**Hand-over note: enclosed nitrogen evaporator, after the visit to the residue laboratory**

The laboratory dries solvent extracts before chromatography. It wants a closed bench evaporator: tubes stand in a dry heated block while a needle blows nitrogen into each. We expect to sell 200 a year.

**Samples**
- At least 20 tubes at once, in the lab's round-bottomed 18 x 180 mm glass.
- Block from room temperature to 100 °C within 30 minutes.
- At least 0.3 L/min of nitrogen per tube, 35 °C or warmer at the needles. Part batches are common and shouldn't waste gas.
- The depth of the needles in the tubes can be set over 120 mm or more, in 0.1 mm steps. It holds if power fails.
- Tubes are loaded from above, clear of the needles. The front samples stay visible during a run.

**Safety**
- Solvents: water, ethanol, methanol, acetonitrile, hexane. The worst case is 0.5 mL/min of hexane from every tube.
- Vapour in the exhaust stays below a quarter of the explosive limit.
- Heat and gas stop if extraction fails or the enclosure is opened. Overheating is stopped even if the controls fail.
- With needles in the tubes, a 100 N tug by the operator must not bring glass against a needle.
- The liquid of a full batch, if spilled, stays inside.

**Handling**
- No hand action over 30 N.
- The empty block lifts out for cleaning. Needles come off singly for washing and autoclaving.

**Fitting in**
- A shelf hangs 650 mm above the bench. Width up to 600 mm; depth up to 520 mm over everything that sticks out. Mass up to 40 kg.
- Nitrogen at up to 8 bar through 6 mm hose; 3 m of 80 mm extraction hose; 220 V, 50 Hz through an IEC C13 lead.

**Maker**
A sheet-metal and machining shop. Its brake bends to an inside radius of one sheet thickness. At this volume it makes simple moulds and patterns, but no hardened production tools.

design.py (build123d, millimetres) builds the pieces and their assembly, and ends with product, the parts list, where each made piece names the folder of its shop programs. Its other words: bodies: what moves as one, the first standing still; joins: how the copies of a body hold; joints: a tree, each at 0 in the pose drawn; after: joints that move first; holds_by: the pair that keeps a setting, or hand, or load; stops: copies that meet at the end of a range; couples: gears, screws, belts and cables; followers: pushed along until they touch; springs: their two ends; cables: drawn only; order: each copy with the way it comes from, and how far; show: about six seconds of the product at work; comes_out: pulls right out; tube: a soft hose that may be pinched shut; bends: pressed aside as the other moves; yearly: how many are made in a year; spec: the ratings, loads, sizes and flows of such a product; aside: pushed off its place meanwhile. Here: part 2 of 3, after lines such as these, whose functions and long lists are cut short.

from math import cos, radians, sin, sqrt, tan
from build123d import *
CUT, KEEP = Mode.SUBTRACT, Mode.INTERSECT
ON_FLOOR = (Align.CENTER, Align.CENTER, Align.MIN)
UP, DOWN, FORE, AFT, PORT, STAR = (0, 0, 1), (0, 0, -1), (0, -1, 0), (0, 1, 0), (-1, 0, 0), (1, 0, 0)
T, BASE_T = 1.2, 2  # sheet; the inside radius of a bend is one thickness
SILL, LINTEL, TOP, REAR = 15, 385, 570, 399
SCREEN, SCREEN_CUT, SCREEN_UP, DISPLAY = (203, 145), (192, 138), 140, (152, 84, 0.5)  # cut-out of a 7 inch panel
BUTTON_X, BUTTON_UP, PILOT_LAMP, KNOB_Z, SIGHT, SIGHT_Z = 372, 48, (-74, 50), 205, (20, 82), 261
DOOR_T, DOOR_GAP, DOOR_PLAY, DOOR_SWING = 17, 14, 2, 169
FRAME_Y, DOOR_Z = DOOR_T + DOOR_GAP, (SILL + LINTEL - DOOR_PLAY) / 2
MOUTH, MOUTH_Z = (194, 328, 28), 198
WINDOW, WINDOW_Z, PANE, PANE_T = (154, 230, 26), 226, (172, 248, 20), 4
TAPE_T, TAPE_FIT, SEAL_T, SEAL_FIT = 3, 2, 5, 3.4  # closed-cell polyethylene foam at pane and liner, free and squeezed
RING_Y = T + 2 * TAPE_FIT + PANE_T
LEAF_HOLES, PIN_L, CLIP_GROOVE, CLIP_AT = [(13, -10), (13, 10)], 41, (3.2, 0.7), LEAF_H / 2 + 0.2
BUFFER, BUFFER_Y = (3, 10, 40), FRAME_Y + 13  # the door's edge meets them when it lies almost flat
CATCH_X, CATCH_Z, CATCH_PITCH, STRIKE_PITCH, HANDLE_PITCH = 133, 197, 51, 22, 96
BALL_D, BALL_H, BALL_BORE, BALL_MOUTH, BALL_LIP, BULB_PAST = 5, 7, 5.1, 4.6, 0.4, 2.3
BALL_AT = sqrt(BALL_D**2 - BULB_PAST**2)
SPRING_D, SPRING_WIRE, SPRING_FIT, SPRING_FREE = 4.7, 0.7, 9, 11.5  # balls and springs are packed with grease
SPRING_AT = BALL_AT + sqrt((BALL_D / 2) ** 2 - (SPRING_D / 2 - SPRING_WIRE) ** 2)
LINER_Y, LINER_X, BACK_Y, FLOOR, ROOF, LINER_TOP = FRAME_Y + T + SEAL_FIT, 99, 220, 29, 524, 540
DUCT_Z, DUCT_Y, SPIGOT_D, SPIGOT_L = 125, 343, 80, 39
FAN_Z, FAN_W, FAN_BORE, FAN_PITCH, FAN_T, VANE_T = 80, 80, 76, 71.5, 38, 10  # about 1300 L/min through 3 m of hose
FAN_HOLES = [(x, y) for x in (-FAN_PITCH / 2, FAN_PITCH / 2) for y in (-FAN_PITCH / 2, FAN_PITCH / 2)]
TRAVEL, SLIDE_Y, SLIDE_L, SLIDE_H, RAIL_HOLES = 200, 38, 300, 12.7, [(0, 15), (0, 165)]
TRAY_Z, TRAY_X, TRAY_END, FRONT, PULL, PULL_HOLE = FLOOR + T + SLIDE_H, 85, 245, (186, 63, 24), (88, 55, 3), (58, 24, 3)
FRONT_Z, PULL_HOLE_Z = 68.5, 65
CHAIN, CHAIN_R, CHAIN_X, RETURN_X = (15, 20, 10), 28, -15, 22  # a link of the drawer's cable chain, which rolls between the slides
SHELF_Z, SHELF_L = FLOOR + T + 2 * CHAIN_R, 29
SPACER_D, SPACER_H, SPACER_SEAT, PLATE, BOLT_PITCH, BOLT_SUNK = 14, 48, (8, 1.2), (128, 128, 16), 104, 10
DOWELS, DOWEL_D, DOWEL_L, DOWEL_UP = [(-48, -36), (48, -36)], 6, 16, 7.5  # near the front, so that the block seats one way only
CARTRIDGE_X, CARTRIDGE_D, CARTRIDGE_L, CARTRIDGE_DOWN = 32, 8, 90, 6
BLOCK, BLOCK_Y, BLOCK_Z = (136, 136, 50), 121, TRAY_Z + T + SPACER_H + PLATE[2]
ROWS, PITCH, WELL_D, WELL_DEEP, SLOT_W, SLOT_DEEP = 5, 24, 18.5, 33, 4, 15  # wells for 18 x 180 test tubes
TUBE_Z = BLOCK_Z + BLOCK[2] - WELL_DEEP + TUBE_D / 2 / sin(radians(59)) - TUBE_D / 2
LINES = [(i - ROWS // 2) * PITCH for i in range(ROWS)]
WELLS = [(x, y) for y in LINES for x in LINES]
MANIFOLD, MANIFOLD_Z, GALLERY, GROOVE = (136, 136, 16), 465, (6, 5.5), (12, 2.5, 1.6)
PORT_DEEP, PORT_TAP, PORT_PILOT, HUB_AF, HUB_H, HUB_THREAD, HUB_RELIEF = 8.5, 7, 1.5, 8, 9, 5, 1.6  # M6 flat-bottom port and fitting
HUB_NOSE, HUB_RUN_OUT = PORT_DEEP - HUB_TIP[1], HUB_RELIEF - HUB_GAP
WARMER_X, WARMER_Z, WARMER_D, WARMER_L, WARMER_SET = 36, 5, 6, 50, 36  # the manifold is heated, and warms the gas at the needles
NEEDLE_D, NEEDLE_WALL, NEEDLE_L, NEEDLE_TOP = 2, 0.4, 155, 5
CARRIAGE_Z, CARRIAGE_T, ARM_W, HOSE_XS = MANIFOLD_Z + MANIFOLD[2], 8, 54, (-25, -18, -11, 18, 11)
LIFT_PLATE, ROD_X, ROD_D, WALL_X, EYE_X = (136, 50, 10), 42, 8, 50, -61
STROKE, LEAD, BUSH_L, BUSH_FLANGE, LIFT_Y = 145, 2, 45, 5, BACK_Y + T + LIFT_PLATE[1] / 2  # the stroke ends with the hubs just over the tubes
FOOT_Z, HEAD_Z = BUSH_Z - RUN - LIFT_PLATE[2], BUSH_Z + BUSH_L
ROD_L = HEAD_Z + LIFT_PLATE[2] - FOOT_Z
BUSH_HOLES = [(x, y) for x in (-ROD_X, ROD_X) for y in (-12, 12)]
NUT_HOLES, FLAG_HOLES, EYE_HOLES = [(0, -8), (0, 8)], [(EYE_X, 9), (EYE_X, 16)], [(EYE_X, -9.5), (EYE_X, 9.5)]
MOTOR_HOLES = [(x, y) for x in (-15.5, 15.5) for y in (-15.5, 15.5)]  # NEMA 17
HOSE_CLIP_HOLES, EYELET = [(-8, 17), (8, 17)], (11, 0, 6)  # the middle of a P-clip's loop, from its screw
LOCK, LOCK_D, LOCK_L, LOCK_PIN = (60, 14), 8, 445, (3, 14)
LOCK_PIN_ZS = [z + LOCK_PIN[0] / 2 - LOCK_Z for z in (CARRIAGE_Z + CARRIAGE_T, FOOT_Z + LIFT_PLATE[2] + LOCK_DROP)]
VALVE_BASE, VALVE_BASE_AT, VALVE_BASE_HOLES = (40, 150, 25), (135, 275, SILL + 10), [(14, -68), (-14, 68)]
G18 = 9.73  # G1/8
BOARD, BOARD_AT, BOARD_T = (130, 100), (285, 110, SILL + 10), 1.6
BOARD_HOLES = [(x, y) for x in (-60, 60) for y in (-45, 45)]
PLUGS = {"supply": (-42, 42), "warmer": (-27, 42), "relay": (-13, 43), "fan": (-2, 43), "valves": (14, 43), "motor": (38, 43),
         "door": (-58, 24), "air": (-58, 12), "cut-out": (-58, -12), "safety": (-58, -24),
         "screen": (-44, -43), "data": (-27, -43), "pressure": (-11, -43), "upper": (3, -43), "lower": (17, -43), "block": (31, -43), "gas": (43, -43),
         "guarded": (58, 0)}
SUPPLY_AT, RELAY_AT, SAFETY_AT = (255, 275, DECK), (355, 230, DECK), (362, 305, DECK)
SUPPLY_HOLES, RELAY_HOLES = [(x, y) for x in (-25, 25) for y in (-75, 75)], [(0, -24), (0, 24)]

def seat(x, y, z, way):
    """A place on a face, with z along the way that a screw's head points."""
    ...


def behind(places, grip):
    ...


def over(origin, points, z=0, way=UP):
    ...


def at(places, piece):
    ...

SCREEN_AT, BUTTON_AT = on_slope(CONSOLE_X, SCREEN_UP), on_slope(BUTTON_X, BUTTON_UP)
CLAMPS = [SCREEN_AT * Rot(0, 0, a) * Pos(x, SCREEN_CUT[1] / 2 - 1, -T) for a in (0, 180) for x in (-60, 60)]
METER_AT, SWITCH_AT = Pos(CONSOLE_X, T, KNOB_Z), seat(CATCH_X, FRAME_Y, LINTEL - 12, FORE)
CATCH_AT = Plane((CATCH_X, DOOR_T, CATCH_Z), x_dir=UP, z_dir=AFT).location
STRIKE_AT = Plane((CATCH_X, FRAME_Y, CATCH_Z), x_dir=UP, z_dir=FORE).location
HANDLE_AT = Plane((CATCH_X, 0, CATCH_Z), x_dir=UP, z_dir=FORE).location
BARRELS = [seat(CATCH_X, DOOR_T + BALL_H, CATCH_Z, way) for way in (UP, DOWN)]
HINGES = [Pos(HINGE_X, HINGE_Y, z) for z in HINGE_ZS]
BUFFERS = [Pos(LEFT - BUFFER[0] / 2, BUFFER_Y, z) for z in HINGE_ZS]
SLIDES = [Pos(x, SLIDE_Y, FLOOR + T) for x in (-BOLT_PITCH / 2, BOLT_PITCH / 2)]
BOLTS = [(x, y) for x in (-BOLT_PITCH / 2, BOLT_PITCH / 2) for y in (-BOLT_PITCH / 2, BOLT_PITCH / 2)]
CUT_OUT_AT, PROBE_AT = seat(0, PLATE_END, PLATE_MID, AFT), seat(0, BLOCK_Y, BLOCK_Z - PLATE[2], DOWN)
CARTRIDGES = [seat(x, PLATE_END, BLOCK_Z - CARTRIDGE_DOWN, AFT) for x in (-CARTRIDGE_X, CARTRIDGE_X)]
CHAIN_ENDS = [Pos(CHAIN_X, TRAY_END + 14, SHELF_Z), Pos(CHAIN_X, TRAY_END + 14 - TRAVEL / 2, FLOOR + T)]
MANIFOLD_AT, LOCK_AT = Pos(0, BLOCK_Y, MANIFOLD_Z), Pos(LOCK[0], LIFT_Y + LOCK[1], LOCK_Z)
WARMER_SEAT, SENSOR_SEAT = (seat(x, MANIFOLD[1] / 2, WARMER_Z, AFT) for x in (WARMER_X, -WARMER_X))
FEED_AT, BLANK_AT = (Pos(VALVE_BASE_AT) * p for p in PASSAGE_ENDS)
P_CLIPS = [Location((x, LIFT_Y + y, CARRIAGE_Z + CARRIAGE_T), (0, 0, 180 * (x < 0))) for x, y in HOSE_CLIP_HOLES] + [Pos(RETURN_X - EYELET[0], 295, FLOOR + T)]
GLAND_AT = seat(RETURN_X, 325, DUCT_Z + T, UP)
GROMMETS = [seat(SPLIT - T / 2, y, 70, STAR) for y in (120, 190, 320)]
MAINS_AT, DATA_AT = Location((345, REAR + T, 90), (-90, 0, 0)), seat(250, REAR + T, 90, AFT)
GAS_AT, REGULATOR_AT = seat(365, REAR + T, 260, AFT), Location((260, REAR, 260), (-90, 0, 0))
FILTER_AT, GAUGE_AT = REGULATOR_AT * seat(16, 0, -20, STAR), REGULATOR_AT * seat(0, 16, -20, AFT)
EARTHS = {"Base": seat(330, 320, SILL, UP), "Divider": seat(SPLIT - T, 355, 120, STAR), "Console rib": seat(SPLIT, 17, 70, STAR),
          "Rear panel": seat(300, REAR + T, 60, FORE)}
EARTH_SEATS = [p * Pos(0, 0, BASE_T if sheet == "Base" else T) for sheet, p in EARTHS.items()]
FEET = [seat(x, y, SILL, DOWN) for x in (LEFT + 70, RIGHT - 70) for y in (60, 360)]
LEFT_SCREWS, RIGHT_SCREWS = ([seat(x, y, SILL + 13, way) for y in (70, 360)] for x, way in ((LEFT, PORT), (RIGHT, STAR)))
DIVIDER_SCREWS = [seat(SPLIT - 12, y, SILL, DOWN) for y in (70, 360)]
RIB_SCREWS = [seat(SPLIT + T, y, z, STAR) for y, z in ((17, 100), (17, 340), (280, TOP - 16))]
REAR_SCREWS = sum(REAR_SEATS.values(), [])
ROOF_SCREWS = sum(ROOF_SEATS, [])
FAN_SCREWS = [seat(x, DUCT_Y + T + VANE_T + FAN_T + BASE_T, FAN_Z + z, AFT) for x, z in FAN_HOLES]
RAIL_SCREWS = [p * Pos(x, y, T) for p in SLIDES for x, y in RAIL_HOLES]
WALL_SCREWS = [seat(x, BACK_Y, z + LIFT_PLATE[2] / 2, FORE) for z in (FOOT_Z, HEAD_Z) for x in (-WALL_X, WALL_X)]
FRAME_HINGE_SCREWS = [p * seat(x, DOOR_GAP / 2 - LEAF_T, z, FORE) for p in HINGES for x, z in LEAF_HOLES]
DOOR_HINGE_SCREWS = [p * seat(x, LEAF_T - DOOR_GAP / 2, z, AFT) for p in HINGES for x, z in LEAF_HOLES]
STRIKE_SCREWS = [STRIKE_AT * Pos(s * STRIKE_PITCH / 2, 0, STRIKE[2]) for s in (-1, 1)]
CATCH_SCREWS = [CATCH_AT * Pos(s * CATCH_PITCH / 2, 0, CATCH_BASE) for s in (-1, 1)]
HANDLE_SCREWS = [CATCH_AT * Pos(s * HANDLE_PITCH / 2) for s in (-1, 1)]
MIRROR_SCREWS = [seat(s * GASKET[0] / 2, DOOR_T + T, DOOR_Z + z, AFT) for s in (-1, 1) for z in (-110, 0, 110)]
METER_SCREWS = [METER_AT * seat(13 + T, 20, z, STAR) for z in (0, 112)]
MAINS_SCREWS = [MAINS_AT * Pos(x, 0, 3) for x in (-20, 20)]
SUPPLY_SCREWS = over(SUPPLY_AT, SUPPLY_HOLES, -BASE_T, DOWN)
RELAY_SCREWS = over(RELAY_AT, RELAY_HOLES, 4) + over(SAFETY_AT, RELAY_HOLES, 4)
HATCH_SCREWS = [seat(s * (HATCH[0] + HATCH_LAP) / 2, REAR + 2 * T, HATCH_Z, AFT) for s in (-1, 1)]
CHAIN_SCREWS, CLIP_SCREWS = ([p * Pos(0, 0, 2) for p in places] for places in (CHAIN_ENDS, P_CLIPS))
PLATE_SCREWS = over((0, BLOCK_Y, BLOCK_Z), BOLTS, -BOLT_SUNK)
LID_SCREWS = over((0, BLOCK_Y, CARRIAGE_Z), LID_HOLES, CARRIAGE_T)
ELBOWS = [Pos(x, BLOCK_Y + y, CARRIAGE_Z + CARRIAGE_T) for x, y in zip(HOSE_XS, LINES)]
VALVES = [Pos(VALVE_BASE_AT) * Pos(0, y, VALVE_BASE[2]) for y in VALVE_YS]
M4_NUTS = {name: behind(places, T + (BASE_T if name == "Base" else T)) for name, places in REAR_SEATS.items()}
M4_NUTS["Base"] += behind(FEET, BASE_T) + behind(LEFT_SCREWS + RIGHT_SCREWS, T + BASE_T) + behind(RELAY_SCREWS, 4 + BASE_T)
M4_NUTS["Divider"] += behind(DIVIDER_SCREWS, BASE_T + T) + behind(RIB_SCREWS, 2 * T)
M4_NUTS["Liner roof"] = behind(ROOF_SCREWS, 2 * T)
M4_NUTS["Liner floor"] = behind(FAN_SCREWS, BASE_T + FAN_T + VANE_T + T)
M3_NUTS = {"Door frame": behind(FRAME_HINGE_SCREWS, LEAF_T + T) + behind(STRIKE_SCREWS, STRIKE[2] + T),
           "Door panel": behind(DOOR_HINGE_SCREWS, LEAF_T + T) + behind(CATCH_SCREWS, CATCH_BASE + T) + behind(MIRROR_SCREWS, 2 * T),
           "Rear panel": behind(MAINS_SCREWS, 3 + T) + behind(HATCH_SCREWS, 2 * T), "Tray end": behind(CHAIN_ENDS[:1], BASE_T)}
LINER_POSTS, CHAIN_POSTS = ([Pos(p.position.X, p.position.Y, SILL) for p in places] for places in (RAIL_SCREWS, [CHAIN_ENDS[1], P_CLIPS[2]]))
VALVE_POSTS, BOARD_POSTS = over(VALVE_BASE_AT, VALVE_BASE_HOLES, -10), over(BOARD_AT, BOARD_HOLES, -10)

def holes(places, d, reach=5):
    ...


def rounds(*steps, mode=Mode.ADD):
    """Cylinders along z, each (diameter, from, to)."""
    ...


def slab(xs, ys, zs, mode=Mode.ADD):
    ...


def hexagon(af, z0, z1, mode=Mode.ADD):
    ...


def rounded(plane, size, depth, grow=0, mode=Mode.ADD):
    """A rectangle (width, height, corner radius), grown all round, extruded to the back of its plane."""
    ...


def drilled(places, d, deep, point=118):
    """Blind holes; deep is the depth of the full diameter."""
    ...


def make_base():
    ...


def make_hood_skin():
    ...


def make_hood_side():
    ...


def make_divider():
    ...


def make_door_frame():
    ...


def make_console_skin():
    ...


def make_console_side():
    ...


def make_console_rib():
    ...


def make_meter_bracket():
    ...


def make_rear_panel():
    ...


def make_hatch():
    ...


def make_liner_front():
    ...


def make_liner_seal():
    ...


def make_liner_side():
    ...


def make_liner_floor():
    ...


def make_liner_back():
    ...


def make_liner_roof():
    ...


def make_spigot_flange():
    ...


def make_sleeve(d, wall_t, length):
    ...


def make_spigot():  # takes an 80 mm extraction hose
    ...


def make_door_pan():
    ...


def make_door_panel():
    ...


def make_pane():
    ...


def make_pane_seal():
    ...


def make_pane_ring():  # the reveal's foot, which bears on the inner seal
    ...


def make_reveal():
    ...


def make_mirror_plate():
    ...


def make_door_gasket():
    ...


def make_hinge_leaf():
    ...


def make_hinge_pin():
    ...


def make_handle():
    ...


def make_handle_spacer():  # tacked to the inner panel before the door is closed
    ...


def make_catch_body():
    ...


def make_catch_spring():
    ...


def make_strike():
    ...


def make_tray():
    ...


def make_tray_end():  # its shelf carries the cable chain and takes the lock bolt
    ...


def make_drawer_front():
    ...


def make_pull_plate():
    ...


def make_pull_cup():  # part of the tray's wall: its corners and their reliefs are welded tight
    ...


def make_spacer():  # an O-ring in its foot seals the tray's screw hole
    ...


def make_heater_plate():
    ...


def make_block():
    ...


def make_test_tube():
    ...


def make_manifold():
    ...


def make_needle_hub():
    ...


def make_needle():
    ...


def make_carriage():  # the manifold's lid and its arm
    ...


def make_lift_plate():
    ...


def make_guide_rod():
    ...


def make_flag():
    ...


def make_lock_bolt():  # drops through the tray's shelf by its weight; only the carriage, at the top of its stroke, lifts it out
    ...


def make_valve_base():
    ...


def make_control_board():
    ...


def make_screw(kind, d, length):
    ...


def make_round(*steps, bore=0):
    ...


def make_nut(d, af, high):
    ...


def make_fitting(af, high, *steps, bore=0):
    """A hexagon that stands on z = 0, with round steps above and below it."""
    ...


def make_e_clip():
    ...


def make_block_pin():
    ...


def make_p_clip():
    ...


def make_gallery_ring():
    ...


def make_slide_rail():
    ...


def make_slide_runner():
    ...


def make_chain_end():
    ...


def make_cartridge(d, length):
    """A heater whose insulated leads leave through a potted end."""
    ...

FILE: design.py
def make_motor():
    with BuildPart() as motor:
        Box(42.3, 42.3, 40, align=(Align.CENTER, Align.CENTER, Align.MAX))
        chamfer(motor.edges().filter_by(Axis.Z), 4)
        rounds((22, 0, 2))
        slab((-8, 8), (21, 27), (-38, -30))
        rounds((8.1, -28, 2), (5.1, -40, 0), mode=CUT)
        drilled(MOTOR_HOLES, 3, 6, 180)
    return motor.part


def make_lead_nut():
    with BuildPart() as nut:
        rounds((22, -3.5, 0), (10.2, -5, 10))
        holes([(0, 0)], 8, 10)
        holes(PolarLocations(NUT_HOLES[1][1], 4).locations, 3.5)
    return nut.part


def make_bushing():
    with BuildPart() as bushing:
        rounds((15, (BUSH_FLANGE - BUSH_L) / 2, (BUSH_FLANGE + BUSH_L) / 2))
        rounded(Plane.XY.offset(BUSH_FLANGE), (21, 32, 8), BUSH_FLANGE)
        holes([(0, 0)], ROD_D + 0.03, BUSH_L)
        holes([(0, -12), (0, 12)], 3.5, BUSH_FLANGE)
    return bushing.part


def make_limit_sensor():
    with BuildPart() as sensor:
        slab((EYE_X - 4, EYE_X + 4), (-13, 13), (-3, 0))
        slab((EYE_X - 22, EYE_X + 4), (-6, 6), (-6.5, 0))
        slab((EYE_X - 22, EYE_X - 10.5), (-2.5, 2.5), (-6.5, 0), CUT)
        holes(EYE_HOLES, 3.4)
    return sensor.part


def make_elbow():
    with BuildPart() as elbow:
        hexagon(7, 0, 5)
        rounds((5, -4.5, 0), (8, 5, 15))
        with Locations(seat(0, 0, 10, AFT)):
            rounds((7, 0, 14))
            rounds((4, 4, 14), (2.5, 0, 4), mode=CUT)
        rounds((3, -4.5, 12), mode=CUT)
    return elbow.part


def make_valve():
    with BuildPart() as valve:
        hexagon(14, 0, 6)
        rounds((5, -5, 0), (18, 6, 36), (9, 36, 46))
        rounds((4, 38, 46), (2, -5, 4), mode=CUT)
        slab((8, 14), (-4, 4), (24, 32))
    return valve.part


def fan_frame(t):
    rounded(Plane.XY.offset(t), (FAN_W, FAN_W, 4), t)
    rounds((FAN_BORE, 0, t), mode=CUT)
    holes(FAN_HOLES, 4.5, t)


def make_fan():
    with BuildPart() as fan:
        fan_frame(FAN_T)
        rounds((32, 2, FAN_T - 2))
        with Locations((0, 0, FAN_T - 4)), PolarLocations(20, 4, 45):
            Box(40, 2, 3)
        with Locations((0, 0, 10)), PolarLocations(25, 7), Locations(Rot(40, 0, 0)):
            Box(22, 16, 1)
    return fan.part


def make_airflow_switch():
    with BuildPart() as switch:
        fan_frame(VANE_T)
        slab((-9, 9), (5, FAN_W / 2), (1, VANE_T - 1))
        slab((-7, 7), (14, 34), (1, VANE_T - 1), CUT)
    return switch.part


def make_screen():
    with BuildPart() as screen:
        rounded(Plane.XY.offset(5), (*SCREEN, 5), 5)
        chamfer(screen.edges().group_by(Axis.Z)[-1], 1)
        rounded(Plane.XY.offset(5), (182, 114, 2), 0.4, mode=CUT)
        rounded(Plane.XY.offset(5), DISPLAY, 2, mode=CUT)
        holes([(*PILOT_LAMP, 5)], 2.5, 1.4)
        rounded(Plane.XY, (SCREEN_CUT[0] - 2, SCREEN_CUT[1] - 2, 2), 30)
        with Locations((0, 0, -T - 13)), GridLocations(120, SCREEN_CUT[1] - 2, 2, 2):
            Box(10.2, 6, 4, mode=CUT)
    return screen.part


def make_display():
    with BuildPart() as display:
        rounded(Plane.XY.offset(4.4), DISPLAY, 1.4)
    return display.part


def make_screen_clamp():
    with BuildPart() as clamp:
        slab((-7, 7), (0, 10), (-17, -8))
        slab((-5, 5), (-2.8, 0), (-15, -11))
        with Locations((0, 6)):
            rounds((4, -22, 0), (7, -25, -22))
    return clamp.part


def make_button_body():
    with BuildPart() as body:
        rounds((25, 0, 2), (22, -16, 0), (19, -32, -16))
        chamfer(body.edges().sort_by(Axis.Z)[-1], 1.2)
        rounds((17.2, -6, 2), mode=CUT)
        with Locations((-5, 0), (5, 0)):
            rounds((2.5, -38, -32))
    return body.part


def make_flowmeter():
    with BuildPart() as meter:
        slab((-13, 13), (0, 28), (-12, 124))
        slab((-11, 11), (0, 16), (27, 102), CUT)
        drilled([seat(0, 0, 0, FORE)], 6, 14, 180)
        drilled([METER_AT.inverse() * p * Pos(0, 0, -T) for p in METER_SCREWS], 4, 8, 180)
        with Locations(seat(0, 28, 0, AFT), seat(0, 28, 112, AFT)):
            rounds((12, 0, 14))
            rounds((6, 2, 14), mode=CUT)
    return meter.part


def make_meter_scale():
    with BuildPart() as scale_plate:
        slab((-11, -1), (4, 5), (27, 102))
        with Locations(*[(-3.5, 4, z) for z in range(32, 93, 6)]):  # a tick for each L/min
            Box(5, 0.6, 0.5, mode=CUT)
    return scale_plate.part


def make_flow_knob():
    with BuildPart() as knob:
        rounds((6, -12, 0), (8, 0.5, 14), (6, 0, 0.5), (13, 14, 23))
        chamfer(knob.edges().sort_by(Axis.Z)[-1], 0.8)
        with PolarLocations(6.7, 24):
            rounds((1, 14, 23), mode=CUT)
    return knob.part


def make_mains_inlet():  # IEC C14
    with BuildPart() as inlet:
        rounded(Plane.XY.offset(3), (48, 35, 4), 3)
        rounded(Plane.XY, (27, 31, 2), 22)
        with Locations((0, -5, 3)):
            Box(24.5, 16.5, 32, mode=CUT)
        with Locations((0, 10, 3)):
            Box(24, 8, 1.5, mode=CUT)
        for x, y, long in ((-7, -3, 12), (7, -3, 12), (0, -7, 15)):
            slab((x - 1, x + 1), (y - 2, y + 2), (-13, long - 13))
            slab((x - 0.4, x + 0.4), (y - 2.4, y + 2.4), (-30, -22))
        holes([(-20, 0), (20, 0)], 3.4)
    return inlet.part


def make_supply():
    with BuildPart() as supply:
        Box(115, 215, 30, align=ON_FLOOR)
        slab((-45, 45), (95, 107.5), (16, 30), CUT)
        with Locations((0, 101, 16)), GridLocations(10, 0, 7, 1):
            rounds((6, 0, 3))
        drilled([seat(x, y, 0, DOWN) for x, y in SUPPLY_HOLES], 4, 5, 180)
    return supply.part


def make_relay():
    with BuildPart() as relay:
        Box(45, 58, 23, align=ON_FLOOR)
        with Locations((0, 0, 4)), GridLocations(0, 52, 1, 2):
            Box(11, 16, 20, align=ON_FLOOR, mode=CUT)
        with GridLocations(28, 44, 2, 2):
            rounds((8, 23, 26))
        holes(RELAY_HOLES, 4.5)
    return relay.part


def make_safety_relay():
    with BuildPart() as relay:
        Box(28, 32, 28, align=ON_FLOOR)
        Box(14, 58, 4, align=ON_FLOOR)
        with Locations((0, 0, 28)), GridLocations(16, 20, 2, 2):
            Box(6.3, 0.8, 8, align=ON_FLOOR)
        holes(RELAY_HOLES, 4.5)
    return relay.part


def make_regulator():
    with BuildPart() as regulator:
        slab((-16, 16), (-16, 16), (-40, 0))
        rounds((22, 0, 9), (18, 9, 30))
        drilled([REGULATOR_AT.inverse() * p for p in (FILTER_AT, GAUGE_AT)], G18, 8, 180)
        with Locations(seat(-16, 0, -20, PORT)):
            rounds((12, 0, 14))
            rounds((6, 2, 14), mode=CUT)
    return regulator.part


if __name__ == "__main__":
    m4x8, m3x6, m3x8, m3x12 = make_screw("button", 4, 8), make_screw("button", 3, 6), make_screw("button", 3, 8), make_screw("cap", 3, 12)
    leaf, pane_seal, hub, needle = make_hinge_leaf(), make_pane_seal(), make_needle_hub(), make_needle()
    LIFT, LIFT_TOP, PORTS = (0, LIFT_Y, CARRIAGE_Z), CARRIAGE_Z + CARRIAGE_T, over((0, BLOCK_Y, MANIFOLD_Z), WELLS)
    PLATES = [Pos(0, LIFT_Y, z) for z in (FOOT_Z, HEAD_Z)]
    assembly = Compound(children=[
        Location() * make_base(),  # Base-1
        Location() * make_hood_skin(),  # Hood skin-1
        Location() * make_hood_side(),  # Hood side-1
        Location() * make_divider(),  # Divider-1
        Location() * make_door_frame(),  # Door frame-1
        Location() * make_console_skin(),  # Console skin-1
        Location() * make_console_side(),  # Console side-1
        Location() * make_console_rib(),  # Console rib-1
        METER_AT * make_meter_bracket(),  # Meter bracket-1
        Location() * make_rear_panel(),  # Rear panel-1
        Location() * make_hatch(),  # Hatch-1
        Location() * make_liner_front(),  # Liner front-1
        Pos(0, LINER_Y - SEAL_T, MOUTH_Z) * make_liner_seal(),  # Liner seal-1
        *at([Pos(-LINER_X - T), Pos(LINER_X)], make_liner_side()),  # Liner side
        Location() * make_liner_floor(),  # Liner floor-1
        Location() * make_liner_back(),  # Liner back-1
        Location() * make_liner_roof(),  # Liner roof-1
        Pos(0, DUCT_Y + T + VANE_T + FAN_T, FAN_Z) * make_spigot_flange(),  # Spigot flange-1
        seat(0, DUCT_Y + T + VANE_T + FAN_T + BASE_T, FAN_Z, AFT) * make_spigot(),  # Spigot-1
        Location() * make_door_pan(),  # Door pan-1
        Location() * make_door_panel(),  # Door panel-1
        Location((0, T + TAPE_FIT + PANE_T, WINDOW_Z), (90, 0, 0)) * make_pane(),  # Pane-1
        *at([Pos(0, y, WINDOW_Z) for y in (T, RING_Y - TAPE_T)], pane_seal),  # Pane seal
        Location() * make_pane_ring(),  # Pane ring-1
        Location() * make_reveal(),  # Reveal-1
        Location() * make_mirror_plate(),  # Mirror plate-1
        Location((0, DOOR_T + T, DOOR_Z), (-90, 0, 0)) * make_door_gasket(),  # Door gasket-1
        *at(HINGES + [p * Rot(180, 0, 0) for p in HINGES], leaf),  # Hinge leaf
        *at(HINGES, make_hinge_pin()),  # Hinge pin
        HANDLE_AT * make_handle(),  # Handle-1
        *at(behind(HANDLE_SCREWS, T), make_handle_spacer()),  # Handle spacer
        CATCH_AT * make_catch_body(),  # Catch body-1
        *at([p * Pos(0, 0, BALL_AT) for p in BARRELS], Sphere(BALL_D / 2)),  # Catch ball
        *at([p * Pos(0, 0, SPRING_AT) for p in BARRELS], make_catch_spring()),  # Catch spring
        *at([p * Pos(0, 0, SPRING_AT + SPRING_FIT + 5) for p in BARRELS], make_screw("set", 6, 5)),  # Catch plug
        STRIKE_AT * make_strike(),  # Strike-1
        Location() * make_tray(),  # Tray-1
        Location() * make_tray_end(),  # Tray end-1
        Location() * make_drawer_front(),  # Drawer front-1
        Location((0, FRAME_Y, PULL_HOLE_Z), (90, 0, 0)) * make_pull_plate(),  # Pull plate-1
        Location() * make_pull_cup(),  # Pull cup-1
        *at(over((0, BLOCK_Y, TRAY_Z + T), BOLTS), make_spacer()),  # Spacer
        Pos(0, BLOCK_Y, BLOCK_Z) * make_heater_plate(),  # Heater plate-1
        Pos(0, BLOCK_Y, BLOCK_Z) * make_block(),  # Block-1
        *at(over((0, BLOCK_Y, TUBE_Z), WELLS), make_test_tube()),  # Test tube
        MANIFOLD_AT * make_manifold(),  # Manifold-1
        *at(PORTS, hub),  # Needle hub
        *at([p * Pos(0, 0, NEEDLE_TOP - NEEDLE_L) for p in PORTS], needle),  # Needle
        Pos(0, BLOCK_Y, CARRIAGE_Z) * make_carriage(),  # Carriage-1
        *at(PLATES, make_lift_plate()),  # Lift plate
        *at([Pos(x, LIFT_Y, FOOT_Z) for x in (-ROD_X, ROD_X)], make_guide_rod()),  # Guide rod
        Pos(0, LIFT_Y, LIFT_TOP) * make_flag(),  # Flag-1
        LOCK_AT * make_lock_bolt(),  # Lock bolt-1
        Pos(VALVE_BASE_AT) * make_valve_base(),  # Valve base-1
        Pos(BOARD_AT) * make_control_board(),  # Control board-1
        *at(FEET, make_round((25, 0, SILL), (4, -7, 0))),  # Foot
        *at(SLIDES, make_slide_rail()),  # Slide rail
        *at(SLIDES, make_slide_runner()),  # Slide runner
        *at(CHAIN_ENDS, make_chain_end()),  # Chain end
        *at(P_CLIPS, make_p_clip()),  # P-clip
        *at(BUFFERS, Box(*BUFFER)),  # Door buffer
        *at(over((0, BLOCK_Y, TRAY_Z + T), BOLTS, SPACER_SEAT[1] / 2), Torus(3.25, 0.75)),  # Spacer ring
        *at(CARTRIDGES, make_cartridge(CARTRIDGE_D, CARTRIDGE_L)),  # Cartridge heater
        CUT_OUT_AT * make_fitting(14, 4, (4, -6, 0), (13, 4, 12)),  # Cut-out-1
        PROBE_AT * make_fitting(12, 5, (4, -PLATE[2], 0), (8, -9, 0), (8, 5, 18)),  # Block sensor-1
        MANIFOLD_AT * SENSOR_SEAT * make_fitting(7, 5, (4, -6, 0), (3, 5, 12)),  # Temperature sensor-1
        GLAND_AT * make_fitting(19, 3.5, (16, -8, 0), (15.2, 3.5, 5.5), (21.2, 5.5, 25), bore=9),  # Gland-1
        *at(GROMMETS, make_round((25, -T / 2, T / 2), (31, T / 2, 3), (27, -3, -T / 2), bore=6)),  # Grommet
        PLATES[0] * make_motor(),  # Lift motor-1
        PLATES[0] * make_round((8, -28, ROD_L - 3), (5, -50, -28), (36, -60, -50)),  # Lead screw-1
        Pos(LIFT) * make_lead_nut(),  # Lead nut-1
        *at([Pos(x, LIFT_Y, LIFT_TOP) for x in (-ROD_X, ROD_X)], make_bushing()),  # Ball bushing
        *at(PLATES, make_limit_sensor()),  # Limit sensor
        *at(ELBOWS, make_elbow()),  # Elbow
        *at([Pos(0, BLOCK_Y + y, CARRIAGE_Z + 1 - GROOVE[2]) for y in LINES], make_gallery_ring()),  # Gallery ring
        *at([p * Pos(0, 0, (HUB_NOSE + PORT_DEEP) / 2) for p in PORTS], Torus(1.75, 0.5)),  # Port ring
        *at(VALVES, make_valve()),  # Solenoid valve
        FEED_AT * make_fitting(12, 6, (G18, -7, 0), (12, 6, 16), bore=6),  # Hose fitting-1
        BLANK_AT * make_fitting(14, 5, (G18, -6, 0)),  # Blanking plug-1
        MANIFOLD_AT * WARMER_SEAT * make_cartridge(WARMER_D, WARMER_L),  # Warmer cartridge-1
        Location((0, DUCT_Y + T, FAN_Z), (-90, 0, 180)) * make_airflow_switch(),  # Airflow switch-1
        Location((0, DUCT_Y + T + VANE_T, FAN_Z), (-90, 0, 0)) * make_fan(),  # Fan-1
        SCREEN_AT * make_screen(),  # Touch screen-1
        SCREEN_AT * make_display(),  # Display-1
        *at(CLAMPS, make_screen_clamp()),  # Screen clamp
        BUTTON_AT * make_button_body(),  # Power switch-1
        BUTTON_AT * make_round((17, -4, 2.3)),  # Power button-1
        METER_AT * make_flowmeter(),  # Flowmeter-1
        METER_AT * Pos(4, 6, 27) * make_sleeve(9, 2, 75),  # Meter glass-1
        METER_AT * Pos(4, 6, 29.4) * Sphere(2.4),  # Meter float-1
        METER_AT * make_meter_scale(),  # Meter scale-1
        METER_AT * Rot(90, 0, 0) * make_flow_knob(),  # Flow knob-1
        SWITCH_AT * make_round((11, 0, 2), (8, -24, 0), bore=4.1),  # Door switch-1
        SWITCH_AT * make_round((4, -10, DOOR_GAP)),  # Door plunger-1
        MAINS_AT * make_mains_inlet(),  # Mains inlet-1
        DATA_AT * make_round((26, 0, 3), (22, -20, 0)),  # Data socket-1
        Pos(SUPPLY_AT) * make_supply(),  # Power supply-1
        Pos(RELAY_AT) * make_relay(),  # Heater relay-1
        Pos(SAFETY_AT) * make_safety_relay(),  # Safety relay-1
        GAS_AT * make_fitting(17, 4, (14, -22, 0), (12, 4, 10), bore=6),  # Gas inlet-1
        REGULATOR_AT * make_regulator(),  # Regulator-1
        FILTER_AT * make_fitting(17, 6, (G18, -7, 0), (20, 6, 44), (12, 44, 54)),  # Gas filter-1
        GAUGE_AT * make_fitting(17, 6, (G18, -7, 0), (16, 6, 30)),  # Pressure sensor-1
        *at(behind([BUTTON_AT, DATA_AT], T) + [REGULATOR_AT * Pos(0, 0, T)], make_nut(22, 25, 3)),  # Panel nut
        *at(behind([GAS_AT], T), make_nut(14, 17, 4)),  # Inlet nut
        *at(behind([GLAND_AT], T), make_nut(16, 24, 8)),  # Gland nut
        *at(behind([SWITCH_AT], T), make_nut(8, 13, 4)),  # Switch nut
        *at(sum(M4_NUTS.values(), []), make_round((5.4, -0.9, 0), (7.9, 0, 2), bore=4)),  # Clinch nut M4
        *at(sum(M3_NUTS.values(), []), make_round((4.2, -0.9, 0), (6.3, 0, 1.5), bore=3)),  # Clinch nut M3
        *at(LINER_POSTS, make_round((7.1, 0, FLOOR - SILL), bore=4)),  # Liner post
        *at(CHAIN_POSTS, make_round((4.2, 0, FLOOR - SILL), bore=3)),  # Chain post
        *at(VALVE_POSTS, make_round((7.1, 0, 10), bore=4)),  # Valve post
        *at(BOARD_POSTS, make_round((4.2, 0, 10), bore=3)),  # Board post
        *at(EARTHS.values(), make_round((4, 0, 16))),  # Earth stud
        *at(EARTH_SEATS, make_round((8, 0, 1), bore=4.3)),  # Earth washer
        *at([p * Pos(0, 0, 1) for p in EARTH_SEATS], make_nut(4, 7, 3.2)),  # Earth nut
        *at(over((0, BLOCK_Y, BLOCK_Z), DOWELS, DOWEL_UP - DOWEL_L), make_block_pin()),  # Block pin
        *at([LOCK_AT * seat(0, -LOCK_PIN[1] / 2, z, AFT) for z in LOCK_PIN_ZS], make_sleeve(LOCK_PIN[0], 0.6, LOCK_PIN[1])),  # Lock pin
        *at([p * Pos(0, 0, z) for p in HINGES for z in (CLIP_AT + 0.05, -CLIP_AT - 0.65)], make_e_clip()),  # Hinge clip
        *at(LEFT_SCREWS + DIVIDER_SCREWS, m4x8),  # Hood screw
        *at(RIGHT_SCREWS + RIB_SCREWS, m4x8),  # Console screw
        *at(REAR_SCREWS, m4x8),  # Rear screw
        *at(ROOF_SCREWS, m4x8),  # Roof screw
        *at(RAIL_SCREWS, m4x8),  # Rail screw
        *at(METER_SCREWS, m4x8),  # Meter screw

        *at(WALL_SCREWS, make_screw("button", 4, 10)),  # Wall screw
        *at(RELAY_SCREWS, make_screw("button", 4, 10)),  # Relay screw
        *at(HANDLE_SCREWS, make_screw("button", 4, 22)),  # Handle screw
        *at(FAN_SCREWS, make_screw("cap", 4, 55)),  # Fan screw
        *at(over(VALVE_BASE_AT, VALVE_BASE_HOLES, VALVE_BASE[2]), make_screw("cap", 4, 35)),  # Valve base screw
        *at(PLATE_SCREWS, make_screw("cap", 4, 60)),  # Plate screw
        *at(LID_SCREWS, make_screw("cap", 4, 16)),  # Lid screw
        *at([seat(x, BLOCK_Y + 30, BLOCK_Z - PLATE[2] + 0.05, DOWN) for x in (-CARTRIDGE_X, CARTRIDGE_X)], make_screw("set", 4, 6)),  # Cartridge screw
        MANIFOLD_AT * Pos(WARMER_X, WARMER_SET, WARMER_Z + WARMER_D / 2 + 5.95) * make_screw("set", 4, 6),  # Cartridge screw-3
        *at(FRAME_HINGE_SCREWS + DOOR_HINGE_SCREWS, m3x6),  # Hinge screw
        *at(CATCH_SCREWS, m3x6),  # Catch screw
        *at(MIRROR_SCREWS, m3x6),  # Mirror screw
        *at(HATCH_SCREWS, m3x6),  # Hatch screw
        *at(CHAIN_SCREWS, m3x8),  # Chain screw
        *at(CLIP_SCREWS, m3x8),  # Clip screw
        *at(SUPPLY_SCREWS, make_screw("button", 4, 6)),  # Supply screw
        *at(over(BOARD_AT, BOARD_HOLES, BOARD_T), m3x6),  # Board screw
        *at(over(LIFT, FLAG_HOLES, CARRIAGE_T + T), m3x6),  # Flag screw
        *at([p * seat(x, y, -3, DOWN) for p in PLATES for x, y in EYE_HOLES], m3x8),  # Sensor screw
        *at(MAINS_SCREWS, m3x8),  # Inlet screw
        *at(STRIKE_SCREWS, make_screw("sunk", 3, 8)),  # Strike screw
        *at(over(LIFT, BUSH_HOLES, CARRIAGE_T + BUSH_FLANGE) + over(LIFT, NUT_HOLES, -3.5, DOWN), m3x12),  # Carriage screw
        *at(over((0, LIFT_Y, FOOT_Z), MOTOR_HOLES, LIFT_PLATE[2]), make_screw("cap", 3, 14)),  # Motor screw
    ])


def copies(name, last, first=1):
    return [f"{name}-{i}" for i in range(first, last + 1)]


def made(material, finish, *names, **more):
    return {name: {"folder": name.lower().replace(" ", "_"), "material": material, "finish": finish, **more} for name in names}


def unit(name, finish, material, grams, *threads):
    """A bought unit; each thread is (male, diameter, pitch, from, to)."""
    ends = [[p if isinstance(p, tuple) else (0, 0, p) for p in t[3:]] for t in threads]
    return {"bought": name, "finish": finish, "material": material, "grams": grams,
            "threads": [{"male": t[0], "d": t[1], "pitch": t[2], "from": a, "to": b} for t, (a, b) in zip(threads, ends)]}


def put(names, way=None, travel=0):
    names = [names] if isinstance(names, str) else names
    return {"put": names, "from": way, "travel": travel} if way else {"put": names}


def fit(name, places, travel=12, first=1):
    """Steps that put these copies in along their own axes, like ones together."""
    ways = {}
    for i, place in enumerate(places, first):
        ways.setdefault(tuple(round(v, 6) + 0 for v in place.z_axis.direction), []).append(f"{name}-{i}")
    return [put(names, way, travel) for way, names in ways.items()]


def group(name, *steps):
    return {"group": name, "steps": [s for step in steps for s in (step if isinstance(step, list) else [step])]}


def clinched(sheet):
    """The sheet's clinch nuts: their name, their places and the number of the first."""
    name, table = ("Clinch nut M4", M4_NUTS) if sheet in M4_NUTS else ("Clinch nut M3", M3_NUTS)
    return name, table[sheet], 1 + sum(len(table[s]) for s in list(table)[: list(table).index(sheet)])


def nuts(sheet):
    name, places, first = clinched(sheet)
    return copies(name, first + len(places) - 1, first)


def with_nuts(sheet):
    name, places, first = clinched(sheet)
    return group(sheet, put(f"{sheet}-1"), fit(name, places, 3, first), earthed(sheet) if sheet in EARTHS else [])


def earthed(sheet):
    i, way = list(EARTHS).index(sheet) + 1, EARTHS[sheet].z_axis.direction
    return [put(f"Earth stud-{i}", tuple(-way), 18), put(f"Earth washer-{i}", tuple(way), 18), put(f"Earth nut-{i}", tuple(way), 18)]


def act(name, joint, grip, place, by, curve, source="worked"):
    return {"act": name, "joint": joint, "from": curve[0][0], "to": curve[-1][0], "grip": grip, "at": place, "hold": "Base-1", "by": by, "curve": curve, "source": source}


def point(place, x, y, z):
    return tuple((place * Pos(x, y, z)).position)


def leave(place, body="frame", sign=1):
    return [body, tuple(place.position), tuple(place.z_axis.direction * sign)]


def enter(place, body="frame"):
    return leave(place, body, -1)


def via(x, y, z, way, body="frame"):
    return [body, (x, y, z), way]


def cable(d, finish, *through):
    return {"d": d, "finish": finish, "through": list(through)}


# Wiring and hoses
PLUG = {name: Pos(BOARD_AT) * Pos(x, y, BOARD_T) for name, (x, y) in PLUGS.items()}
SUPPLY = {name: Pos(SUPPLY_AT) * Pos(30 - 10 * i, 101, 19) for i, name in enumerate(("L", "N", "PE", "-", "heat -", "+", "heat +"))}
POLES = (("in", -1, 1), ("out", 1, 1), ("+", -1, -1), ("-", 1, -1))
RELAY = {name: Pos(RELAY_AT) * Pos(14 * x, 22 * y, 26) for name, x, y in POLES}
SAFETY = {name: Pos(SAFETY_AT) * Pos(8 * x, 10 * y, 36) for name, x, y in POLES}
# IEC 60320 C14: seen from outside with the earth pin on top, the live pin is on the left
MAINS = {name: MAINS_AT * seat(x, y, -30, DOWN) for name, x, y in (("L", 7, -3), ("N", -7, -3), ("PE", 0, -7))}
BUTTON = [BUTTON_AT * seat(x, 0, -38, DOWN) for x in (-5, 5)]
HEATERS = [[p * Pos(x, 0, 5) for x in (-2, 2)] for p in CARTRIDGES]
EARTH, *BONDS = [p * Pos(0, 0, 16) for p in EARTHS.values()]
GAS_WAY, SIGNAL_WAY, HEATER_WAY = ([leave(p * Pos(0, 0, z)) for z in (-12, 12)] for p in GROMMETS)
# Only 24 V enters the chamber, on unbroken FEP leads. They are tied to both ends of the chain, which is drawn as a round cable
BEND_Y, LOW = TRAY_END + 35, FLOOR + T + CHAIN[2] / 2
IN_CHAIN = [leave(CHAIN_ENDS[0] * seat(0, CHAIN[1] / 2, CHAIN[2] / 2, AFT), "drawer"), via(CHAIN_X, BEND_Y + CHAIN_R, LOW + CHAIN_R, DOWN),
            via(CHAIN_X, BEND_Y, LOW, FORE), enter(CHAIN_ENDS[1] * seat(0, CHAIN[1] / 2, CHAIN[2] / 2, AFT))]
FROM_DRAWER = [via(CHAIN_X, TRAY_END, SHELF_Z + 6, AFT, "drawer"), *IN_CHAIN, leave(CHAIN_ENDS[1] * seat(0, -14, 6, FORE)), via(RETURN_X, 145, LOW, AFT),
               leave(P_CLIPS[2] * seat(*EYELET, AFT)), *[leave(GLAND_AT * Pos(0, 0, z)) for z in (-60, -10, 27)], via(165, 335, 130, DOWN), *HEATER_WAY]
# P-clips hold the carriage's hoses and leads in two bundles, clear of the lead screw
BUNDLES = [[point(clip * Pos(EYELET), x, 0, z) for x, z in ((2, 2), (-2, 2), (-2, -2), (2, -2))] for clip in P_CLIPS[:2]]
FROM_MANIFOLD = [[via(s * WARMER_X, BACK_Y - 11, CARRIAGE_Z + 4, UP, "carriage"), via(s * 23, BACK_Y, CARRIAGE_Z + 12, AFT, "carriage"), via(*bundle[3], AFT, "carriage"),
                  via(50 + s * 20, 345, 420, DOWN), via(168, 215, 130, DOWN), *SIGNAL_WAY] for s, bundle in zip((-1, 1), BUNDLES)]
FROM_LIFT = [via(110, 290, 300, DOWN), via(168, 215, 130, DOWN), *SIGNAL_WAY]
PAIR = (-1.25, 1.25)  # the pins of a two-way plug
LIVE, NEUTRAL, GREEN, RED, BLACK, GREY, HOSE = (f"{colour} plastic" for colour in ("brown", "blue", "green", "red", "black", "grey", "white"))
CABLES = [
    cable(2.4, LIVE, leave(MAINS["L"]), via(385, 200, 200, (0, -1, 1)), enter(BUTTON[0])),
    cable(2.4, LIVE, leave(BUTTON[1]), via(370, 200, 180, (0, 1, -1)), enter(SUPPLY["L"])),
    cable(2.4, NEUTRAL, leave(MAINS["N"]), enter(SUPPLY["N"])),
    *[cable(2.4, GREEN, leave(p), enter(EARTH)) for p in (MAINS["PE"], SUPPLY["PE"], BONDS[0], BONDS[2])],
    cable(2.4, GREEN, leave(BONDS[1]), via(215, 200, 110, AFT), enter(EARTH)),
    *[cable(2, finish, leave(SUPPLY[pole]), via(250 + x, 270, 60, FORE), enter(PLUG["supply"] * Pos(x, 0))) for pole, finish, x in (("+", RED, 2.5), ("-", BLACK, -2.5))],
    cable(2.4, RED, leave(SUPPLY["heat +"]), enter(SAFETY["in"])),
    cable(2.4, RED, leave(SAFETY["out"]), enter(RELAY["in"])),
    cable(2, RED, leave(SAFETY["out"]), via(365, 200, 75, FORE), enter(PLUG["guarded"])),  # all current for the gas valves and the manifold's cartridge
    *[cable(2.2, finish, leave(lead, "drawer"), *FROM_DRAWER, enter(end)) for heater in HEATERS for lead, finish, end in zip(heater, (RED, BLACK), (RELAY["out"], SUPPLY["heat -"]))],
    cable(CHAIN[2], BLACK, *IN_CHAIN),
    *[cable(1.6, finish, leave(relay[pole]), *way, enter(PLUG[name] * Pos(x, 0))) for pole, finish, x in zip("+-", (RED, BLACK), PAIR)
      for relay, name, way in ((RELAY, "relay", []), (SAFETY, "safety", [via(290, 200, 70, FORE)]))],
    *[cable(1.6, GREY, leave(CUT_OUT_AT * Pos(2 * x, 0, 12), "drawer"), *FROM_DRAWER, via(225, 200, 90, FORE), enter(PLUG["cut-out"] * Pos(x, 0))) for x in PAIR],
    cable(3, GREY, leave(PROBE_AT * Pos(0, 0, 18), "drawer"), via(-5, BLOCK_Y + 25, 60, AFT, "drawer"), via(CHAIN_X, TRAY_END - 15, SHELF_Z + 6, AFT, "drawer"), *FROM_DRAWER,
          via(240, 200, 90, FORE), enter(PLUG["block"])),
    *[cable(1.6, GREY, leave(MANIFOLD_AT * WARMER_SEAT * Pos(x, 0, 5), "carriage"), *FROM_MANIFOLD[1], enter(PLUG["warmer"] * Pos(2 * x, 0))) for x in PAIR],
    cable(3, GREY, leave(MANIFOLD_AT * SENSOR_SEAT * Pos(0, 0, 12), "carriage"), *FROM_MANIFOLD[0], enter(PLUG["gas"])),
    *[cable(1.6, GREY, leave(p * seat(14, y, 28, STAR)), via(168, 225, 75, FORE), *SIGNAL_WAY, enter(PLUG["valves"] * Pos(2.5 * pin - 6.25, 0)))
      for row, p in enumerate(VALVES, 1) for y, pin in ((-2, 0), (2, row))],
    *[cable(1.6, GREY, via(FAN_W / 2, DUCT_Y + y, FAN_Z + x, STAR), via(168, 355, 60, FORE), via(168, 205, 60, FORE), *SIGNAL_WAY, enter(PLUG[name] * Pos(x, 0)))
      for name, y in (("air", 6), ("fan", 24)) for x in PAIR],
    cable(4, GREY, via(0, LIFT_Y + 27, FOOT_Z - 34, AFT), *FROM_LIFT, enter(PLUG["motor"])),
    *[cable(3, GREY, via(EYE_X, LIFT_Y + 13, z - 1.5, AFT), via(0, 365, z - 10, STAR), *FROM_LIFT, enter(PLUG[name])) for z, name in ((FOOT_Z, "lower"), (HEAD_Z, "upper"))],
    *[cable(1.6, GREY, leave(SWITCH_AT * seat(2.4 * x, 0, -24, DOWN)), via(150, 150, 200, DOWN), *SIGNAL_WAY, enter(PLUG["door"] * Pos(x, 0))) for x in PAIR],
    cable(4, GREY, leave(SCREEN_AT * seat(-50, -40, -30, DOWN)), enter(PLUG["screen"])),
    cable(4, GREY, leave(DATA_AT * seat(0, 0, -20, DOWN)), enter(PLUG["data"])),
    cable(3, GREY, leave(GAUGE_AT * Pos(0, 0, 30)), via(270, 200, 130, FORE), enter(PLUG["pressure"])),
    cable(6, NEUTRAL, leave(GAS_AT * seat(0, 0, -22, DOWN)), via(365, 329, 300, UP), via(360, 354, 325, AFT), via(358, 379, 292, DOWN),
          enter(FILTER_AT * Pos(0, 0, 54))),
    cable(6, NEUTRAL, leave(REGULATOR_AT * seat(-28, 0, -20, PORT)), via(210, 250, 240, FORE), enter(METER_AT * seat(0, 30, 0, AFT))),
    cable(6, NEUTRAL, leave(FEED_AT * Pos(0, 0, 8)), *GAS_WAY, via(250, 130, 220, UP), enter(METER_AT * seat(0, 30, 112, AFT))),
    *[cable(4, HOSE, leave(valve * Pos(0, 0, 38)), via(120, valve.position.Y, 250, UP), via(x + 40, 355, 420, UP), via(*held, FORE, "carriage"),
            via(x, BACK_Y - 20, CARRIAGE_Z + CARRIAGE_T + 10, FORE, "carriage"), enter(elbow * seat(0, 4, 10, AFT), "carriage"))
      for valve, elbow, x, held in zip(VALVES, ELBOWS, HOSE_XS, BUNDLES[0][:3] + BUNDLES[1][:2])],
]

N, STEEL, INOX, ALU = ROWS * ROWS, "steel DC01", "stainless steel 304", "aluminium 6061-T6"
SLIDE, MOTOR = "stainless soft-closing ball slide 35 x 12.7 x 300, travel 200", "stepper motor NEMA 17, 24 V 0.8 A, 0.4 N m, with lead screw Tr8 x 2 and rear knob"
METER, POWER, INTERLOCK = "flowmeter 0 to 10 L/min with needle valve, push-in 6", "latching push switch 22 mm, 250 V 10 A", "plunger door switch M8, 24 V 2 A"
PANEL = "7 inch touch screen panel, 24 V 5 W, RS-485"
DOOR_OPEN, DRAWER_OUT = {"door": 100}, {"door": 100, "drawer": TRAVEL}
CATCH_POINT, GRIP, PULL_Z = (CATCH_X, DOOR_T + BALL_H, CATCH_Z), point(HANDLE_AT, 0, 0, 21.6), PULL_HOLE_Z + PULL_HOLE[1] / 2 + 3
DOOR_CATCH = [*copies("Catch spring", 2), *[[ball, "Strike-1"] for ball in copies("Catch ball", 2)], "push of the hollow gasket and the switch's plunger"]
POSTS = [*copies("Liner post", 4), *copies("Chain post", 2), *copies("Valve post", 2), *copies("Board post", 4)]
USUAL = "usual for such parts"

product = {
    "name": "Enclosed dry-block nitrogen evaporator, 25 positions",
    "yearly": 200,
    "pieces": {
        **made(STEEL, "#dcdad0 paint", "Hood skin", "Hood side", "Divider", "Door frame", "Door pan", "Door panel", "Rear panel", "Hatch"),
        **made("mild steel S235", "#dcdad0 paint", "Handle spacer"),
        **made(STEEL, "#26272c paint", "Console skin", "Console side", "Console rib", "Meter bracket", "Base"),
        **made(INOX, "polished stainless steel", "Liner front", "Liner side", "Liner floor", "Liner back", "Liner roof", "Reveal", "Pane ring", "Mirror plate",
               "Tray", "Tray end", "Drawer front"),
        **made(INOX, "stainless steel", "Spigot flange", "Spigot", "Hinge leaf", "Hinge pin", "Catch spring", "Pull plate", "Pull cup", "Flag", "Lock bolt"),
        **made("stainless steel 316", "stainless steel", "Needle"),
        **made(INOX, "stainless steel", "Needle hub", threads=[{"male": True, "d": 6, "pitch": 1, "from": (0, 0, HUB_RUN_OUT), "to": (0, 0, HUB_THREAD)}]),
        **made(ALU, "aluminium", "Heater plate", "Block", "Carriage", "Lift plate", "Valve base"),
        **made(ALU, "aluminium", "Manifold", threads=[{"male": False, "d": 6, "pitch": 1, "from": (x, y, 0), "to": (x, y, PORT_TAP)} for x, y in WELLS]),
        **made("brass C360", "nickel", "Catch body", "Strike"),
        **made("foam", "black rubber", "Liner seal", "Pane seal"),
        **made("silicone", "#5e2a22 rubber", "Door gasket"),
        **made("aluminium A356", "black paint", "Handle"),
        **made("borosilicate glass 3.3", "clear", "Test tube"),
        **made("PEEK", "#b9a98c plastic", "Spacer"),
        **made("steel C45", "steel", "Guide rod"),
        **made("FR4", "green", "Control board"),
        "Foot": unit("rubber foot 25 x 15 with M4 stud", "black rubber", "rubber", 12, (True, 4, 0.7, 0, -7)),
        "Door buffer": unit("self-adhesive rubber foot 40 x 10 x 3", "#dcdad0 rubber", "rubber", 1.5),
        "Pane": unit("toughened glass pane 172 x 248 x 4, edges ground", "clear", "glass", 423),
        "Slide rail": unit(SLIDE, "stainless steel", INOX, 170),
        "Slide runner": unit(SLIDE, "stainless steel", INOX, 110, *[(False, 4, 0.7, *[(0, BLOCK_Y - SLIDE_Y + y, z) for z in (SLIDE_H, 6)]) for _, y in BOLTS[:2]]),
        "Chain end": unit("mounting bracket for a cable chain 10 x 15, R28", "black plastic", "PA6-GF30", 2),
        "P-clip": unit("nylon P-clip for a 10 bundle", "black plastic", "PA6", 0.5),
        "Cartridge heater": unit("cartridge heater 8 x 90, 24 V 110 W, sealed end, FEP leads 1.5 mm2", "stainless steel", INOX, 25),
        "Cut-out": unit("hermetic thermal cut-out 130 C, 24 V 1 A, M4 stud, potted leads", "stainless steel", INOX, 8, (True, 4, 0.7, 0, -6)),
        # Its sprung tip presses on the block, and is drawn pressed in
        "Block sensor": unit("spring-loaded Pt1000 contact sensor, M8, sealed, two-core lead", "stainless steel", INOX, 10, (True, 8, 1.25, 0, -9)),
        "Temperature sensor": unit("Pt1000 temperature sensor, M4 screw-in, two-core lead", "stainless steel", INOX, 2.5, (True, 4, 0.7, 0, -6)),
        "Grommet": unit("membrane grommet for a 25 hole, sealing round its leads", "black rubber", "rubber", 4),
        "Lift motor": unit(MOTOR, "blackened steel", "steel", 280, *[(False, 3, 0.5, (x, y, 0), (x, y, -6)) for x, y in MOTOR_HOLES]),
        "Lead screw": unit(MOTOR, "stainless steel", INOX, 115, (True, 8, LEAD, 4, ROD_L - 3)),
        "Lead nut": unit("brass flange nut Tr8 x 2", "brass", "brass", 13, (False, 8, LEAD, -5, 10)),
        "Ball bushing": unit("linear ball bushing 8 x 15 x 45 with centre flange", "steel", "steel", 45),
        "Limit sensor": unit("slotted optical sensor 24 V, three-core lead", "black plastic", "PC", 4),
        "Elbow": unit("push-in elbow M5 for 4 mm hose", "stainless steel", "stainless steel 316", 7, (True, 5, 0.8, 0, -4.5)),
        "Gallery ring": unit("O-ring 71 x 2 FKM", "black rubber", "rubber FKM", 1.3),
        "Solenoid valve": unit("solenoid valve 2/2, normally closed, 24 V 2 W, M5 stud, push-in 4", "stainless steel", INOX, 45, (True, 5, 0.8, 0, -5)),
        "Hose fitting": unit("push-in fitting G1/8 for 6 mm hose", "stainless steel", "stainless steel 316", 10, (True, G18, 0.907, 0, -7)),
        "Blanking plug": unit("blanking plug G1/8 with its seal", "stainless steel", "stainless steel 316", 10, (True, G18, 0.907, 0, -6)),
        "Warmer cartridge": unit("cartridge heater 6 x 50, 24 V 50 W, sealed end, with thermal fuse", "stainless steel", INOX, 9),
        "Fan": unit("brushless fan 80 x 38, 24 V 12 W, 140 m3/h, 220 Pa, potted motor", "black plastic", "PBT-GF30", 190),
        "Airflow switch": unit("airflow switch for an 80 fan, vane and sealed reed contact, set to open below 3.7 m/s +-10%, 24 V 0.4 A", "black plastic", "PC V0", 25),
        "Touch screen": unit(PANEL, "#17181c plastic", "PC-ABS", 550),
        "Display": unit(PANEL, "#3b3f48 plastic", "glass", 50),
        "Screen clamp": unit("panel mounting clip with jack screw", "black plastic", "PA6-GF30", 4),
        "Power switch": unit(POWER, "chrome", INOX, 25, (True, 22, 1, 0, -16)),
        "Power button": unit(POWER, "chrome", INOX, 5),
        "Flowmeter": unit(METER, "chrome", "aluminium", 150, *[(False, 4, 0.7, (13, 20, z), (5, 20, z)) for z in (0, 112)], (False, 6, 0.5, (0, 0, 0), (0, 14, 0))),
        "Flow knob": unit(METER, "chrome", INOX, 15, (True, 6, 0.5, 0, -12)),
        "Meter glass": unit(METER, "clear", "glass", 8),
        "Meter float": unit(METER, "chrome", INOX, 0.5),
        "Meter scale": unit(METER, "#c9a227 paint", "aluminium", 2),
        "Door switch": unit(INTERLOCK, "nickel", "brass", 8, (True, 8, 1, 0, -24)),
        "Door plunger": unit(INTERLOCK, "black plastic", "acetal (POM)", 1),
        "Mains inlet": unit("mains inlet IEC C14, 250 V 10 A, with fuse T4A", "black plastic", "PA6-GF30 V0", 20),
        "Data socket": unit("USB panel socket M22 with serial converter", "black plastic", "PA6", 15, (True, 22, 1, 0, -14)),
        "Power supply": unit("enclosed power supply 220 V to 24 V, 350 W", "aluminium", "aluminium", 760, *[(False, 4, 0.7, (x, y, 0), (x, y, 5)) for x, y in SUPPLY_HOLES]),
        "Heater relay": unit("solid-state relay 24 V DC 25 A, 24 V input", "black plastic", "PBT-GF30 V0", 95),
        # Door, airflow switch and cut-out lie in series with its coil; the controller also drops it when the block passes 105 C.
        # The door switch comes first, and feeds the lift motor's driver too
        "Safety relay": unit("flange-mounted power relay 24 V DC 20 A, 24 V coil", "black plastic", "PBT-GF30 V0", 33),
        "Block pin": unit("ground locating dowel pin 6 m6 x 16 with a 60 degree tip", "stainless steel", INOX, 3.2),
        "Lock pin": unit("spring pin ISO 8752 3 x 14", "stainless steel", "stainless spring steel 301", 0.5),
        "Gas inlet": unit("push-in bulkhead union M14 for 6 mm hose, 10 bar", "stainless steel", "stainless steel 316", 22, (True, 14, 1, 0, -16)),
        "Regulator": unit("panel pressure regulator, 10 bar in, 0.2 to 2 bar out, G1/8", "black plastic", "aluminium", 110, (True, 22, 1, 0, 9),
                          (False, G18, 0.907, (16, 0, -20), (8, 0, -20)), (False, G18, 0.907, (0, 16, -20), (0, 8, -20))),
        "Gas filter": unit("in-line gas filter 0.01 um, 10 bar, G1/8 to push-in 6", "aluminium", "aluminium", 30, (True, G18, 0.907, 0, -7)),
        "Pressure sensor": unit("pressure sensor 0 to 10 bar, 5 V, G1/8, three-core lead", "stainless steel", INOX, 35, (True, G18, 0.907, 0, -7)),
        "Panel nut": unit("panel nut M22 x 1", "nickel", "brass", 4, (False, 22, 1, 0, 3)),
        "Earth washer": unit("serrated lock washer DIN 6798 A 4.3", "stainless steel", INOX, 0.2),
        "Inlet nut": unit("panel nut M14 x 1", "nickel", "brass", 3, (False, 14, 1, 0, 4)),
        "Port ring": {"bought": "ORING 2.5x1", "material": "rubber FKM"},
        "Spacer ring": {"bought": "ORING 5x1.5", "material": "rubber FKM"},
